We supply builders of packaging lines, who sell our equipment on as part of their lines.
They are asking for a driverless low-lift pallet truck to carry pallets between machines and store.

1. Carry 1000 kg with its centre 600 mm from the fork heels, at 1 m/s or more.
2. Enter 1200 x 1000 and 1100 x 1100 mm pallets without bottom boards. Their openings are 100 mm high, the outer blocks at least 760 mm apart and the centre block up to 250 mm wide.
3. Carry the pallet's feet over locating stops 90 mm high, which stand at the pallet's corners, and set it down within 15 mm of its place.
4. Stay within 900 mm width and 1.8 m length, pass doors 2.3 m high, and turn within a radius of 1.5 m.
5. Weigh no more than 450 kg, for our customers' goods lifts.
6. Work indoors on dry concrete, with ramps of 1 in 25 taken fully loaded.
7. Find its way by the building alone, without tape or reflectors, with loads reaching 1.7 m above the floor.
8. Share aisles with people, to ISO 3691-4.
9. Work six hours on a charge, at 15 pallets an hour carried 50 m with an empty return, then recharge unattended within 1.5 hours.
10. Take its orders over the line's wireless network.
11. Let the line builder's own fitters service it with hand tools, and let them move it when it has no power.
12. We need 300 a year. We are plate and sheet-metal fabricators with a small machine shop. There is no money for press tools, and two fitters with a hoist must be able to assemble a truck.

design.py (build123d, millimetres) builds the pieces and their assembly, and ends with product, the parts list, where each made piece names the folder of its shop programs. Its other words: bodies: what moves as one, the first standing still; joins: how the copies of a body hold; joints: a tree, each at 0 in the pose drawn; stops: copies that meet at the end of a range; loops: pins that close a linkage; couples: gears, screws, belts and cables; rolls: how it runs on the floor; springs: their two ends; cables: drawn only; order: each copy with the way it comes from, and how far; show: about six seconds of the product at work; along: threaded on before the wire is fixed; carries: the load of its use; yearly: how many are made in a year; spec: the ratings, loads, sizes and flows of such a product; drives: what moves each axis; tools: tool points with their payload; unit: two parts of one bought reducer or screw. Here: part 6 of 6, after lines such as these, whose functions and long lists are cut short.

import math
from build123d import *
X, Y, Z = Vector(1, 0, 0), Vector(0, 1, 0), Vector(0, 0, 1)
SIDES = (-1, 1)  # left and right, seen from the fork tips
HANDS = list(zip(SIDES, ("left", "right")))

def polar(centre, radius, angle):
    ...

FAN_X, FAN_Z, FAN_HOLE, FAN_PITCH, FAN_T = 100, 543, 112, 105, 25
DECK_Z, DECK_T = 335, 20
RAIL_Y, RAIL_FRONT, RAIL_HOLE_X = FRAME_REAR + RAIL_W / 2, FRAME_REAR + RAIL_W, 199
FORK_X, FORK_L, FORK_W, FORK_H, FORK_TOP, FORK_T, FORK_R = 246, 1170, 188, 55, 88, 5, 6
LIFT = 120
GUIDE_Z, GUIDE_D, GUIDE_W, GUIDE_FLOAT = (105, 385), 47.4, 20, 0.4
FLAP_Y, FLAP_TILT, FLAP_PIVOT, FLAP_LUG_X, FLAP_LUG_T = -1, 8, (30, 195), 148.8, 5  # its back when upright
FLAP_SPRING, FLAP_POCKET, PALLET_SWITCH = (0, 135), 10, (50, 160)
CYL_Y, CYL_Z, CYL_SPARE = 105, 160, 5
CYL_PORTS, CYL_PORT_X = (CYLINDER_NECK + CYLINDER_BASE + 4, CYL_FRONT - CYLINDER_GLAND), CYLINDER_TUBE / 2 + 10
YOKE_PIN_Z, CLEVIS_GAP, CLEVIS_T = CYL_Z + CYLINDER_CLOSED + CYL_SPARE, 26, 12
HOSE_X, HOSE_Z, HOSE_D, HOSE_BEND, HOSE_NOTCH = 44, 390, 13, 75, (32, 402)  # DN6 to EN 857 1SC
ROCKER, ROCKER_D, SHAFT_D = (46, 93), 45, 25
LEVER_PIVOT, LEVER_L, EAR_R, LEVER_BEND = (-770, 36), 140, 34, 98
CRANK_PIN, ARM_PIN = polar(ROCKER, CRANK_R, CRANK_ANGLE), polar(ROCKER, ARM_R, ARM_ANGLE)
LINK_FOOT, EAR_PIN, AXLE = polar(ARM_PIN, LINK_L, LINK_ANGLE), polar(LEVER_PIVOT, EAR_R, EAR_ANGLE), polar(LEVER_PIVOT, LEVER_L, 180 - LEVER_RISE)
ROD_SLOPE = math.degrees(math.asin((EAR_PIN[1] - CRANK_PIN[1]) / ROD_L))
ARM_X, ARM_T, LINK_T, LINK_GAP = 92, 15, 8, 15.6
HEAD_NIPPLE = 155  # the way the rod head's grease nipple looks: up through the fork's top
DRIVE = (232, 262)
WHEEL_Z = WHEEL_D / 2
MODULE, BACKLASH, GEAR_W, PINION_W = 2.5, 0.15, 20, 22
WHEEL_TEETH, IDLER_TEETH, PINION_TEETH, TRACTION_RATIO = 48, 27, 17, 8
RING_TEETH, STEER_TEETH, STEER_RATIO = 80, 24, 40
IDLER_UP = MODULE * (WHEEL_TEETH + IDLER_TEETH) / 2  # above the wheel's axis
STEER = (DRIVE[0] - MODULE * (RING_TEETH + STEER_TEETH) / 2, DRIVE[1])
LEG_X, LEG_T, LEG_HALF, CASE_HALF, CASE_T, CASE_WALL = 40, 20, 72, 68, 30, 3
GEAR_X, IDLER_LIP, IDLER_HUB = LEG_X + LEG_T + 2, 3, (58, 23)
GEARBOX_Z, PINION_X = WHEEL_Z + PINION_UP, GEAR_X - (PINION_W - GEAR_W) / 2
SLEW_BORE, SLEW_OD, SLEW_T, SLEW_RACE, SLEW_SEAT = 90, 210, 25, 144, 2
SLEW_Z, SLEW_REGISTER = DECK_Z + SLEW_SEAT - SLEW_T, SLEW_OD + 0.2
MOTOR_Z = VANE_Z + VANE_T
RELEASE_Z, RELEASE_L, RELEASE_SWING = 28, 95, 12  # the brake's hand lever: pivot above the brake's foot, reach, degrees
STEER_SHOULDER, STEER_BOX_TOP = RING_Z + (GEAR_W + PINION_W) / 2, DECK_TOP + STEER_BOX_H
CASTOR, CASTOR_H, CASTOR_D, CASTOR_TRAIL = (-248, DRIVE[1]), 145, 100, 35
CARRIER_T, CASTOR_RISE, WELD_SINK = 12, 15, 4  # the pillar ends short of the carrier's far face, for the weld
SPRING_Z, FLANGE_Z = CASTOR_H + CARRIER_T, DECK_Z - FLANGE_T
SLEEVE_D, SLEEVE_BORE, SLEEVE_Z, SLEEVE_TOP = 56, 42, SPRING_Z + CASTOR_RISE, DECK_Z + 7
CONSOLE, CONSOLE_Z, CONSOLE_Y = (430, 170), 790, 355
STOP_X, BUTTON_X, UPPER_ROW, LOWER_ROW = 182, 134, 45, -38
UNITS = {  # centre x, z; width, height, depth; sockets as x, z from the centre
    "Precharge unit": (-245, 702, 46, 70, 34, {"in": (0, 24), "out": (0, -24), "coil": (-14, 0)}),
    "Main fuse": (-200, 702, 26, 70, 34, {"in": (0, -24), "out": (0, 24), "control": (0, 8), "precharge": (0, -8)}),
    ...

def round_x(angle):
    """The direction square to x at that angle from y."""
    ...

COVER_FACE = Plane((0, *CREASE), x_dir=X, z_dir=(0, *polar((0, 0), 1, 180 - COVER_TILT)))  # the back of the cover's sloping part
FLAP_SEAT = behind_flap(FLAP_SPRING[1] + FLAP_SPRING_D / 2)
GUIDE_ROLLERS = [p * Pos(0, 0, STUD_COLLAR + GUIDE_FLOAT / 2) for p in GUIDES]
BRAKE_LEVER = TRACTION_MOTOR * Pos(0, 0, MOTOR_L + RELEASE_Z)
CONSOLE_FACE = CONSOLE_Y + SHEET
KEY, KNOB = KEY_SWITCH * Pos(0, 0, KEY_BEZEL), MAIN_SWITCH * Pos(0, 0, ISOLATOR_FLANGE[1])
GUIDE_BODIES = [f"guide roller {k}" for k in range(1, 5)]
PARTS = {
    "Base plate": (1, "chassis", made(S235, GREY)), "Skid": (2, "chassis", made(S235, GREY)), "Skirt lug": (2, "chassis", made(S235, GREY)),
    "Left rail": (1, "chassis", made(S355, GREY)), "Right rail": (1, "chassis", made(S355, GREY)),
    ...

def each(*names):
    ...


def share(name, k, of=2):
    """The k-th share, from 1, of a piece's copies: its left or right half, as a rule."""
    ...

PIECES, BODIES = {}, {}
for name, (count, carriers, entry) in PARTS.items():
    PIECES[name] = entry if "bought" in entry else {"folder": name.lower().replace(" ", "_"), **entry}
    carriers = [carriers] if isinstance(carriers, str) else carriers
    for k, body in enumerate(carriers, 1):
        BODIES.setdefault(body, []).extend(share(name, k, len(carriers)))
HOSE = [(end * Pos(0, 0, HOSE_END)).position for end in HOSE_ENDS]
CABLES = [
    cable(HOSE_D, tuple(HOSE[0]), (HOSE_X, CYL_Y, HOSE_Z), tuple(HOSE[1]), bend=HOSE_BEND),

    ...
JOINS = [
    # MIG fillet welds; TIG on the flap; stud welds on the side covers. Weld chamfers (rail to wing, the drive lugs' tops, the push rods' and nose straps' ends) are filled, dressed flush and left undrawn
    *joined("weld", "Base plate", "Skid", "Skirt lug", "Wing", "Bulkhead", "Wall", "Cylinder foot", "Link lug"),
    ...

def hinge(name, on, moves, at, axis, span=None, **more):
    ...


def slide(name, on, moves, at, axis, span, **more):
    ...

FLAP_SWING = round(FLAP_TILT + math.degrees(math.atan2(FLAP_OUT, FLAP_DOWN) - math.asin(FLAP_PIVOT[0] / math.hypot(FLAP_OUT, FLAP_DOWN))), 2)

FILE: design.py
JOINTS = [
    slide("lift", "chassis", "carriage", (0, CYL_Y, YOKE_PIN_Z), Z, [0, LIFT]),
    hinge("cylinder", "chassis", "cylinder", (0, CYL_Y, CYL_Z), Y),
    slide("piston", "cylinder", "piston", (0, CYL_Y, YOKE_PIN_Z), Z, [0, LIFT]),
    hinge("steer", "chassis", "steered fork", (*DRIVE, SLEW_Z + SLEW_T / 2), Z, [-90, 90]),
    hinge("traction", "steered fork", "drive wheel", (*DRIVE, WHEEL_Z), -X),
    hinge("idler", "steered fork", "idler", (DRIVE[0] + GEAR_X + GEAR_W / 2, DRIVE[1], WHEEL_Z + IDLER_UP), -X),
    hinge("traction pinion", "steered fork", "traction pinion", (DRIVE[0] + LEG_X, DRIVE[1], GEARBOX_Z), -X),
    hinge("traction rotor", "steered fork", "traction rotor", (*DRIVE, MOTOR_Z), Z),
    hinge("brake release", "steered fork", "brake lever", BRAKE_LEVER.position, -Y, [0, RELEASE_SWING], holds_by=["Traction brake-1", "Brake lever-1"]),
    hinge("steering pinion", "chassis", "steering pinion", (*STEER, DECK_Z), Z),
    hinge("steering rotor", "chassis", "steering rotor", (*STEER, STEER_BOX_TOP), Z),
    # Rocker, links, rods and levers swing only as far as the lift takes them through the loops; they and the cylinder's pin list no range
    hinge("rocker", "carriage", "rocker", (0, *ROCKER), X),
    *(joint for s, hand in HANDS for joint in (
        hinge(f"{hand} link", "chassis", f"{hand} link", (s * ARM_X, *LINK_FOOT), X),
        hinge(f"{hand} rod", "rocker", f"{hand} rod", (s * FORK_X, *CRANK_PIN), X),
        hinge(f"{hand} lever", "carriage", f"{hand} lever", (s * FORK_X, *LEVER_PIVOT), X),
        hinge(f"{hand} roller", f"{hand} lever", f"{hand} roller", (s * FORK_X, *AXLE), -X),
        hinge(f"{hand} fan", "chassis", f"{hand} fan", (s * FAN_X, RAIL_FRONT + FAN_T / 2, FAN_Z), Y),
        slide(f"{hand} stop", "chassis", f"{hand} stop head", (s * STOP_X, CONSOLE_FACE + 10, CONSOLE_Z + UPPER_ROW), -Y, [0, 5]))),
    *(hinge(body, "carriage", body, (place * Pos(0, 0, GUIDE_W / 2)).position, X) for body, place in zip(GUIDE_BODIES, GUIDE_ROLLERS)),
    hinge("flap", "carriage", "flap", (0, *FLAP_PIVOT), X, [0, FLAP_SWING]),
    slide("castor spring", "chassis", "castor carrier", (*CASTOR, (SLEEVE_Z + DECK_Z) / 2), Z, [0, CASTOR_RISE]),
    hinge("castor swivel", "castor carrier", "castor fork", (*CASTOR, CASTOR_H - 15), Z),
    hinge("castor wheels", "castor fork", "castor wheels", (CASTOR[0], CASTOR[1] - CASTOR_TRAIL, CASTOR_D / 2), -X),
    hinge("isolator", "chassis", "isolator knob", KNOB.position, Y, [0, 90], holds_by=["Isolator-1", "Isolator knob-1"]),
    hinge("key", "chassis", "switch key", KEY.position, Y, [0, 90], holds_by=["Key switch-1", "Switch key-1"]),
]


# ---------------------------------------------------------------- order of assembly


def put(names, way=None, travel=60, then=None):
    """One step: the copies come in against way; then lists further moves on their way out."""
    step = {"put": [names] if isinstance(names, str) else names}
    if then:
        return {**step, "path": [list(way * travel), *(list(move) for move in then)]}
    return {**step, "from": list(way), "travel": travel} if way else step


def group(name, *steps):
    return {"group": name, "steps": list(steps)}


def outward(name, travel=60):
    return [put(share(name, k), s * X, travel) for k, s in enumerate(SIDES, 1)]


def from_both_sides(name, k):
    """The two copies of the k-th share, one from the left and one from the right."""
    return [put(copy, s * X) for copy, s in zip(share(name, k), SIDES)]


def pinned(pin, clip, k, way, travel):
    """The k-th pin goes in against way, then its two circlips: the one toward the middle first."""
    side = -1 if k <= PARTS[pin][0] / 2 else 1
    inner, outer = share(clip, k, PARTS[pin][0])
    return [put(f"{pin}-{k}", way, travel), put(inner, -side * X, 12), put(outer, side * X, 12)]


def lever_group(k, s):
    """A lever with its roller and push rod."""
    hand = HANDS[k - 1][1]
    near, far = share("Roller inner ring", k), share("Roller outer ring", k)
    crank_nipple, head_nipple = share("Grease nipple", k)
    return [
        group(f"{hand} roller", put(f"Roller hub-{k}"), put(f"Roller tread-{k}", X, 120), put([near[0], far[0]], -s * X), put(f"Roller spacer-{k}", s * X, 120), put([near[1], far[1]], s * X)),
        group(f"{hand} eye", put(f"Eye bolt-{k}"), *from_both_sides("Eye bush", k), put(f"Jam nut-{k}", ROD_WAY)),
        group(f"{hand} rod", put(f"Push rod-{k}"), put(f"Rod head-{k}", ROD_WAY), put(f"Rod sleeve-{k}", -ROD_WAY), *from_both_sides("Rod bush", k),
              put(head_nipple, round_x(HEAD_NIPPLE - ROD_SLOPE)), put(f"@{hand} eye", -ROD_WAY)),
        group(f"{hand} lever", put(f"Roller lever-{k}"), *from_both_sides("Lever bush", k),
              put(f"@{hand} roller", -Z, 100), put(share("Roller shim", k), -Z, 100), *pinned("Roller axle", "Axle clip", k, s * X, 160),
              put(f"@{hand} rod", Z, 60), *pinned("Ear pin", "Ear clip", k, s * X, 100)),
        put(f"@{hand} lever", -Z, 120), *pinned("Pivot pin", "Pivot clip", k, s * X, 200), *pinned("Crank pin", "Crank clip", k, -s * X, 70), put(crank_nipple, -s * X),
    ]


ROD_WAY = round_x(180 - ROD_SLOPE)
OUT = [Y * 400]
ORDER = [
    put("Base plate-1"), put(each("Skid"), -Z), put(each("Skirt lug"), Z), put(each("Cylinder foot"), Z, 150), put(each("Link lug"), Z), put(each("Left rail", "Right rail"), Z, 150), put(each("Wing"), -Y),
    put("Bulkhead-1", Z, 850), put(each("Wall"), Z, 850), put(each("Drive lug"), Z, 600), put("Deck-1", Y, 350), put("Crown-1", Z), put(each("Console hanger"), Y),
    *outward("Lug bush", 300), put(each("Drive plate dowel"), Z, 50, OUT),
    group("drive plate", put("Drive plate-1"), put(each("Steering stop"), Z)),
    put("@drive plate", Z, 25, OUT), put(each("Drive plate screw"), Z, 70, OUT),
    group("left cover", put("Left cover-1"), put(share("Cover stud", 1), Y, 90)),
    group("right cover", put("Right cover-1"), put(share("Cover stud", 2), Y, 90), put("Rating plate-1", -Y), put(each("Plate rivet"), -Y)),
    put(["@left cover", "@right cover"], -Y, 100), *(put(share("Cover nut", k), Y, 60, [s * X * 200]) for k, s in enumerate(SIDES, 1)), put(each("Side cover screw"), -Y),
    put(each("Side scanner", "Side scanner hood"), Z, 58, OUT), put(each("Side scanner screw"), -Z, 80),
    group("low scanner", put("Scanner bracket-1"), put(each("Low scanner", "Low scanner hood"), -Z), put(each("Low scanner screw"), Z)),
    put("@low scanner", -Y, 130), put(each("Bracket screw"), Z, 850),
    put(each("Link"), Y, 200), *pinned("Link pin", "Link clip", 1, -X, 300), *pinned("Link pin", "Link clip", 3, X, 300),
    group("rocker", put("Rocker tube-1"), *outward("Rocker arm", 220), put("Crank-2", -X), put("Crank-1", -X), put("Crank-3", X), put("Crank-4", X), *outward("Rocker bush"), *outward("Arm bush", 220)),
    put("@rocker", -Y, 250), *pinned("Link pin", "Link clip", 2, -X, 300), *pinned("Link pin", "Link clip", 4, X, 300),
    group("cylinder", put(["Cylinder barrel-1", "Cylinder rod-1"]), put(["Oil elbow-1", "Breather-1"], X), put("Hose end-1", Z, 15, [X * 60])),
    put("@cylinder", Z, 800), put("Cylinder pin-1", -Y, 150), put("Cylinder clip-1", Y, 9, [Z * 800]), put("Cylinder clip-2", -Y, 100),
    *(step for k, s in enumerate((-1, -1, 1, 1), 1) for step in (
        group(f"guide roller {k}", put(f"Guide roller-{k}"), put(f"Guide bush-{k}", X)),
        group(f"guide {k}", put(f"Guide stud-{k}"), put(f"@guide roller {k}", s * X), put(f"Guide washer-{k}", s * X), put(f"Guide clip-{k}", s * X)),
        group(f"block {k}", put(f"Block screw-{k}"), put(f"Side block-{k}", s * X)))),
    *(group(f"fork {k}", put(f"Fork-{k}"), put(share("Fork rib", k), -Z, 80), put(f"Cable strip-{k}", -Z, 80), put(f"Nose top-{k}", Z), put(f"Nose strap-{k}", -Y, 150), put(f"Nose skid-{k}", -Z)) for k in (1, 2)),
    group("carriage", put("Heel plate-1"), put(["@fork 1", "@fork 2"], -Y), put(each("Roller plate"), Y, 150), put("Sensor plate-1", Z, 300), put("Yoke-1", Z, 100), put("Yoke-2", Z, 100),
          put(each("Torque tube"), Y, 150), put(each("Shaft lug"), Y, 150), put(each("End plate"), Y, 150), put(each("Cheek"), Z, 420), put(each("Rocker guard"), Y, 150), put("Head plate-1", Z, 100), put(each("Stop lug"), Y),
          put(["@guide 1", "@guide 2"], -X, 60, [Y * 100]), put(["@guide 3", "@guide 4"], X, 60, [Y * 100]), put(share("Guide nut", 1), X, 40, [Y * 100]), put(share("Guide nut", 2), -X, 40, [Y * 100]),
          put(["@block 1", "@block 2"], -X, 60, [Y * 100]), put(["@block 3", "@block 4"], X, 60, [Y * 100]), put(share("Block nut", 1), X, 40, [Y * 100]), put(share("Block nut", 2), -X, 40, [Y * 100])),
    put("@carriage", Z, 900), put("Rocker shaft-1", X, 740), *outward("Shaft clip", 20), put("Shaft cap-1", X, 20),
    put("Cylinder pin-2", -Y, 150), put("Cylinder clip-3", Y, 300), put("Cylinder clip-4", -Y, 100), put(each("Lift stop"), Z, 350), put(each("Stop dowel"), -Y, 160),
    *lever_group(1, -1), *lever_group(2, 1),

    group("fan panel", put("Fan panel-1"), put(each("Aerial grommet", "Loop gland"), Y), put("Gland nut-1", -Y), put(each("Fan frame", "Fan rotor"), Y), put(each("Fan screw"), -Y), put(each("Fan nut"), Y), put("Reversing lamp-1", -Y), put("Panel nut-1", Y)),
    put("@fan panel", Y, 15, [-X * 600]), put(each("Panel screw"), Y, 260), put(each("Plate standoff"), Y, 260),
    group("wheel", put("Wheel hub-1"), put("Wheel tyre-1", X, 100)),
    group("axle", put("Wheel axle-1"), put("Wheel key-1", Z), put("@wheel", -X, 120), put("Axle spacer-1", -X, 80),
          put(["Wheel inner ring-1", "Wheel outer ring-1"], -X), put(["Wheel inner ring-2", "Wheel outer ring-2"], X, 80), put("Gear key-1", Z), put("Gear key-2", -Z)),
    group("idler", put("Idler gear-1"), put(["Idler inner ring-1", "Idler outer ring-1"], X), put("Idler ring clip-1", X)),
    *(group(f"brace {k}", put(f"Leg brace-{k}"), *from_both_sides("Brace dowel", k)) for k in (1, 2)),
    group("drive", put("Gear leg-1"), put("Idler pin-1", X), put("Idler pin clip-1", -X), put(each("Leg dowel"), Z), put(["Traction gearbox-1", "Traction output-1", "Traction input-1"], -X, 80), put(each("Gearbox screw"), X),
          put(["@brace 1", "@brace 2"], -X, 100), put(share("Brace screw", 2), X), put("@axle", -X, 150), put("Plain leg-1", -X, 100), put(share("Brace screw", 1), -X),
          put("Ring gear-1", Z, 100), put(each("Gear leg screw", "Brace top screw"), Z, 100),
          put("Traction key-1", Z, 10, [X * 60]), put("Wheel gear-1", X), put("Gear clip-1", X), put("@idler", X), put("Idler clip-1", X), put("Traction pinion-1", X), put("Traction clip-1", X),
          put("Gear case-1", X), put(each("Case screw"), X), put(["Slewing outer ring-1", "Slewing inner ring-1"], Z, 80), put(each("Inner ring screw"), Z, 80)),
    put("@drive", -Z, 400), put(each("Outer ring screw"), Z, 60, OUT), put(each("Steering switch"), Z, 30, OUT), put(each("Steering switch screw"), Z, 30, OUT),
    put("Motor adapter-1", Z, 50, OUT), put(each("Adapter screw"), Z, 50, OUT), put("Steering vane-1", Z, 30, OUT),
    put(each("Traction stator", "Traction rotor", "Traction brake", "Brake lever", "Traction encoder"), Z, 70, OUT), put(each("Motor screw"), Z, 220, OUT),
    group("steering gearbox", put(each("Steering gearbox", "Steering output", "Steering input")), put("Steering key-1", Vector(*polar((0, 0), 1, -180 / STEER_TEETH)))),
    put("@steering gearbox", Z, 100, OUT), put(each("Steering gearbox screw"), Z, 120, OUT), put("Steering pinion-1", -Z, 40, OUT), put("Steering clip-1", -Z, 20, OUT),
    put(each("Steering stator", "Steering rotor", "Steering encoder"), Z, 50, OUT), put(each("Steering motor screw"), Z, 140, OUT),

    put(each("Proximity switch")[:-1], Y, 260), put(each("Switch nut")[:-1], Y, 260), put("Proximity switch-4", -Y), put("Switch nut-4", Y, 25, [Z * 80, -Y * 100]),
    group("castor", put("Castor carrier-1"), put("Castor pillar-1", Z),
          put(each("Castor plate", "Castor fork", "Castor wheels"), -Z), put(each("Castor screw"), Z, 200)),
    # The drop bolts start in their hangers with the spring still slack, and wind it in
    group("castor cartridge", put("Castor flange-1"), put("Castor sleeve-1", -Z), put(each("Bolt hanger"), -Z), put("Castor bush-1", -Z), put("Castor bush-2", Z),
          put("Castor spring-1", -Z, 180), put("@castor", -Z, 200), put(each("Pillar washer"), -Z, 160), put(each("Rod nut"), Y, 100), put(each("Drop bolt"), -Z, 320)),
    put("@castor cartridge", -Z, 350), put(each("Flange screw"), -Z, 350),
    put(each("Front scanner", "Front scanner hood"), Y, 100), put(each("Front scanner screw"), -Z, 80),

    put(each("Pump manifold", "Pump motor", "Oil tank"), Z, 160, OUT), put(each("Pump screw"), Z, 260, OUT), put("Oil fitting-1", -Y, 14, [Z * 230, Y * 400]), put("Hose end-2", -Y, 14, [Z * 230, Y * 400]),
    group("gantry", put("Beam-1"), put("Beam cap-1", -X), put("Left post-1", -X), put("Right post-1", X), put(each("Post cap"), Z), put(each("Post foot"), -Y),
          put("Box wall-1", -Y), put("Box floor-1", -Z), put(each("Box ledge"), Z), put("Lidar guard-1", Z)),
    put("@gantry", Z, 400), put(each("Foot screw"), Y, 320),
    group("electrics", put("Electrical plate-1"), put(each("Plate grommet"), Y), put(each("Board standoff"), -Y), put(each(*UNITS), Y, 100), put(each("Unit screw"), Y, 100), put("IO board-1", Y, 100), put(each("Board screw"), Y, 100)),
    put("@electrics", Y, 10, [X * 700]), put(each("Plate screw"), Y, 300),
    put(each("Charging block", "Plus pad", "Minus pad"), -X), put(each("Charging block screw"), Z, 120, [-X * 60]),
    put("Battery tray-1", Y, 250), put("Battery-1", Z, 20, OUT), put(each("Tie rod"), Z, 30, OUT), put(each("Tray nut"), Z, 320, OUT), put("Battery clamp-1", Z, 30, OUT), put(each("Tie nut"), Z, 30, OUT),

    group("console", put("Console-1"), put(each("Screen nut", "Isolator nut"), -Y), put(each("Touch screen", "Screen glass", "Isolator", "Isolator knob"), Y, 80), put(each("Screen screw", "Isolator screw"), Y),
          put(each("Start button", "Signal lamp", "Voice sounder", "Stop button", "Stop head", "Key switch", "Switch key"), Y, 80), put(each("Panel nut")[1:], -Y)),
    put("@console", Y, 100), put(each("Console screw"), Y),

    group("lidar", put("Lidar seat-1"), put(each("Lidar body", "Lidar collar", "Lidar window", "Lidar cap"), Z), put(each("Lidar screw"), -Z), put("Lidar stand-1", -Z), put("Box lid-1", -Z), put(each("Stand screw"), -Z)),
    put(each("Box grommet", "Beam grommet"), Z, 120), put("Beam cover-1", -Z), put(each("Beam screw"), -Z),
    put("@lidar", Z, 120), put(each("Box screw"), Z, 160), put("Dome block-1", -Z), put("Dome socket-1", -Z), put(each("Dome screw"), -Z, 80),
    put("Dome stem-1", -Z), put("Stem screw-1", Y), put(each("Dome sensor", "Dome"), -Z), put("Pendant holder-1", X), put(each("Holder screw"), X), put("Pendant-1", Z, 120),
    put(each("Tip sensor", "Tip lens"), -Y), put(each("Tip screw"), Z),
    put(each("Depth camera", "Code reader", "Reader base", "Junction box", "Loop clamp"), -Y, 100), put(each("Sensor screw", "Clamp screw"), -Y, 100),
    group("flap", put("Pallet flap-1"), put(each("Flap lug"), Y)),
    put("Flap spring-1", -Y), put("@flap", Z, 37, [-Y * 100]), put("Flap screw-1", X, 35, [Z * 30, -Y * 100]), put("Flap screw-2", -X, 35, [Z * 30, -Y * 100]),
    put("Carriage cover-1", -Y, 100), put(each("Cover screw"), COVER_FACE.z_dir), put(each("Head screw"), -Y),
    group("top rail", put("Top rail-1"), put(each("Antenna"), Z), put(each("Antenna nut"), -Z)),
    put("@top rail", Z, 80), put("Lid-1", Y, 320), put(each("Lid screw"), Z), put(each("Lifting plug"), Z),
    group("skirt", put("Skirt-1"), put("Bumper-1", Y, 280), put("Bumper screw-1", X), put("Bumper screw-3", -X), put(["Bumper screw-2", "Bumper screw-4"], -Y)),
    put("@skirt", Y, 280), put(share("Skirt screw", 1, 4), -X), put(share("Skirt screw", 2, 4), X), put(share("Skirt screw", 2), Y),
    put("Hood-1", Y, 280), put(each("Hood screw"), Y), *outward("Hood side screw"),
]

product = {
    "name": "Autonomous low-lift pallet truck, 1000 kg",
    "yearly": 300,
    "pieces": PIECES,
    "bodies": BODIES,
    "joins": JOINS,
    "joints": JOINTS,
    "loops": [{"between": ["piston", "carriage"], "at": [0, CYL_Y, YOKE_PIN_Z], "axis": [0, 1, 0]}] + [loop for s, hand in HANDS for loop in (
        {"between": [f"{hand} link", "rocker"], "at": [s * ARM_X, *ARM_PIN], "axis": [1, 0, 0]},
        {"between": [f"{hand} rod", f"{hand} lever"], "at": [s * FORK_X, *EAR_PIN], "axis": [1, 0, 0]})],
    "couples": [
        {"follows": "idler", "drive": "traction", "ratio": -WHEEL_TEETH / IDLER_TEETH, "between": ["Idler gear-1", "Wheel gear-1"]},
        {"follows": "traction pinion", "drive": "idler", "ratio": -IDLER_TEETH / PINION_TEETH, "between": ["Traction pinion-1", "Idler gear-1"]},
        {"follows": "traction rotor", "drive": "traction pinion", "ratio": TRACTION_RATIO, "between": ["Traction input-1", "Traction output-1"], "unit": True},
        {"follows": "steering pinion", "drive": "steer", "ratio": -RING_TEETH / STEER_TEETH, "between": ["Steering pinion-1", "Ring gear-1"]},
        {"follows": "steering rotor", "drive": "steering pinion", "ratio": STEER_RATIO, "between": ["Steering input-1", "Steering output-1"], "unit": True},
    ],
    "stops": [
        {"joint": "lift", "at": 0, "between": ["Roller plate-1", "Base plate-1"]}, {"joint": "lift", "at": LIFT, "between": ["Stop lug-1", "Lift stop-1"]},
        {"joint": "flap", "at": 0, "between": ["Flap lug-1", "Heel plate-1"]}, {"joint": "flap", "at": FLAP_SWING, "between": ["Pallet flap-1", "Heel plate-1"]},
        {"joint": "castor spring", "at": 0, "between": ["Castor carrier-1", "Pillar washer-1"]}, {"joint": "castor spring", "at": CASTOR_RISE, "between": ["Castor carrier-1", "Castor sleeve-1"]},
    ],
    "springs": [
        {"copy": "Flap spring-1", "from": ["flap", [FLAP_SPRING[0], FLAP_SEAT, FLAP_SPRING[1]]], "to": ["carriage", [FLAP_SPRING[0], FLAP_POCKET, FLAP_SPRING[1]]]},
        {"copy": "Castor spring-1", "from": ["castor carrier", [*CASTOR, SPRING_Z]], "to": ["chassis", [*CASTOR, FLANGE_Z]]},
    ],
    "drives": [
        # 4.8 N m x 22.6 x 0.9; 1.2 m/s on the 180 wheel; the drive is set to a peak of 60 N m at the gearbox, x 48 / 17 at the wheel
        {"joint": "traction", "by": ["Traction stator-1", "Traction rotor-1"], "rated": 97, "peak": 169, "speed": 764, "brake": True},
        # 0.64 N m x 133 x 0.9
        {"joint": "steer", "by": ["Steering stator-1", "Steering rotor-1"], "rated": 77, "peak": 150, "speed": 90, "brake": False},
        # 110 and 120 bar on the 40 bore, 2.7 l/min; the brake is the pack's check valve, which holds the load
        {"joint": "lift", "by": ["Cylinder barrel-1", "Cylinder rod-1"], "rated": 13800, "peak": 15000, "speed": 35, "brake": True},
    ],
    "tools": [{"on": "Fork-1", "at": [0, -600, FORK_TOP], "payload_kg": 1000}],
    "carries": [{"on": each("Fork"), "newtons": 9810}],
    "rolls": {"along": [0, 1, 0], "driven_by": "traction",
              "wheels": [["traction", "Wheel tyre-1"], ["left roller", "Roller tread-1"], ["right roller", "Roller tread-2"], ["castor wheels", "Castor wheels-1"]]},
    "cables": CABLES,
    "order": ORDER,
    "show": [
        {"move": {"traction": -380}, "seconds": 1.2}, {"move": {"flap": FLAP_SWING}, "seconds": 0.2}, {"move": {"lift": LIFT}, "seconds": 1.4},
        {"move": {"traction": 380}, "seconds": 1.6}, {"move": {"steer": 80, "castor swivel": 60}, "seconds": 0.7}, {"move": {"steer": -80, "castor swivel": -60}, "seconds": 0.9},
        {"move": {"steer": 0, "castor swivel": 0}, "seconds": 0.5}, {"move": {"lift": 0}, "seconds": 1.2}, {"move": {"traction": 0, "flap": 0}, "seconds": 0.8},
    ],
    "spec": {"size": [780, 1585, 2035], "grams": 400000, "volts": 48, "run_hours": 6,
             "flows": [{"of": "hydraulic oil", "bar": 120, "in": [HOSE_X, CYL_Y, HOSE[0].Z - 2], "out": [0, CYL_Y, CYL_Z + CYL_PORTS[0] - 2], "bore": 4}]},
}
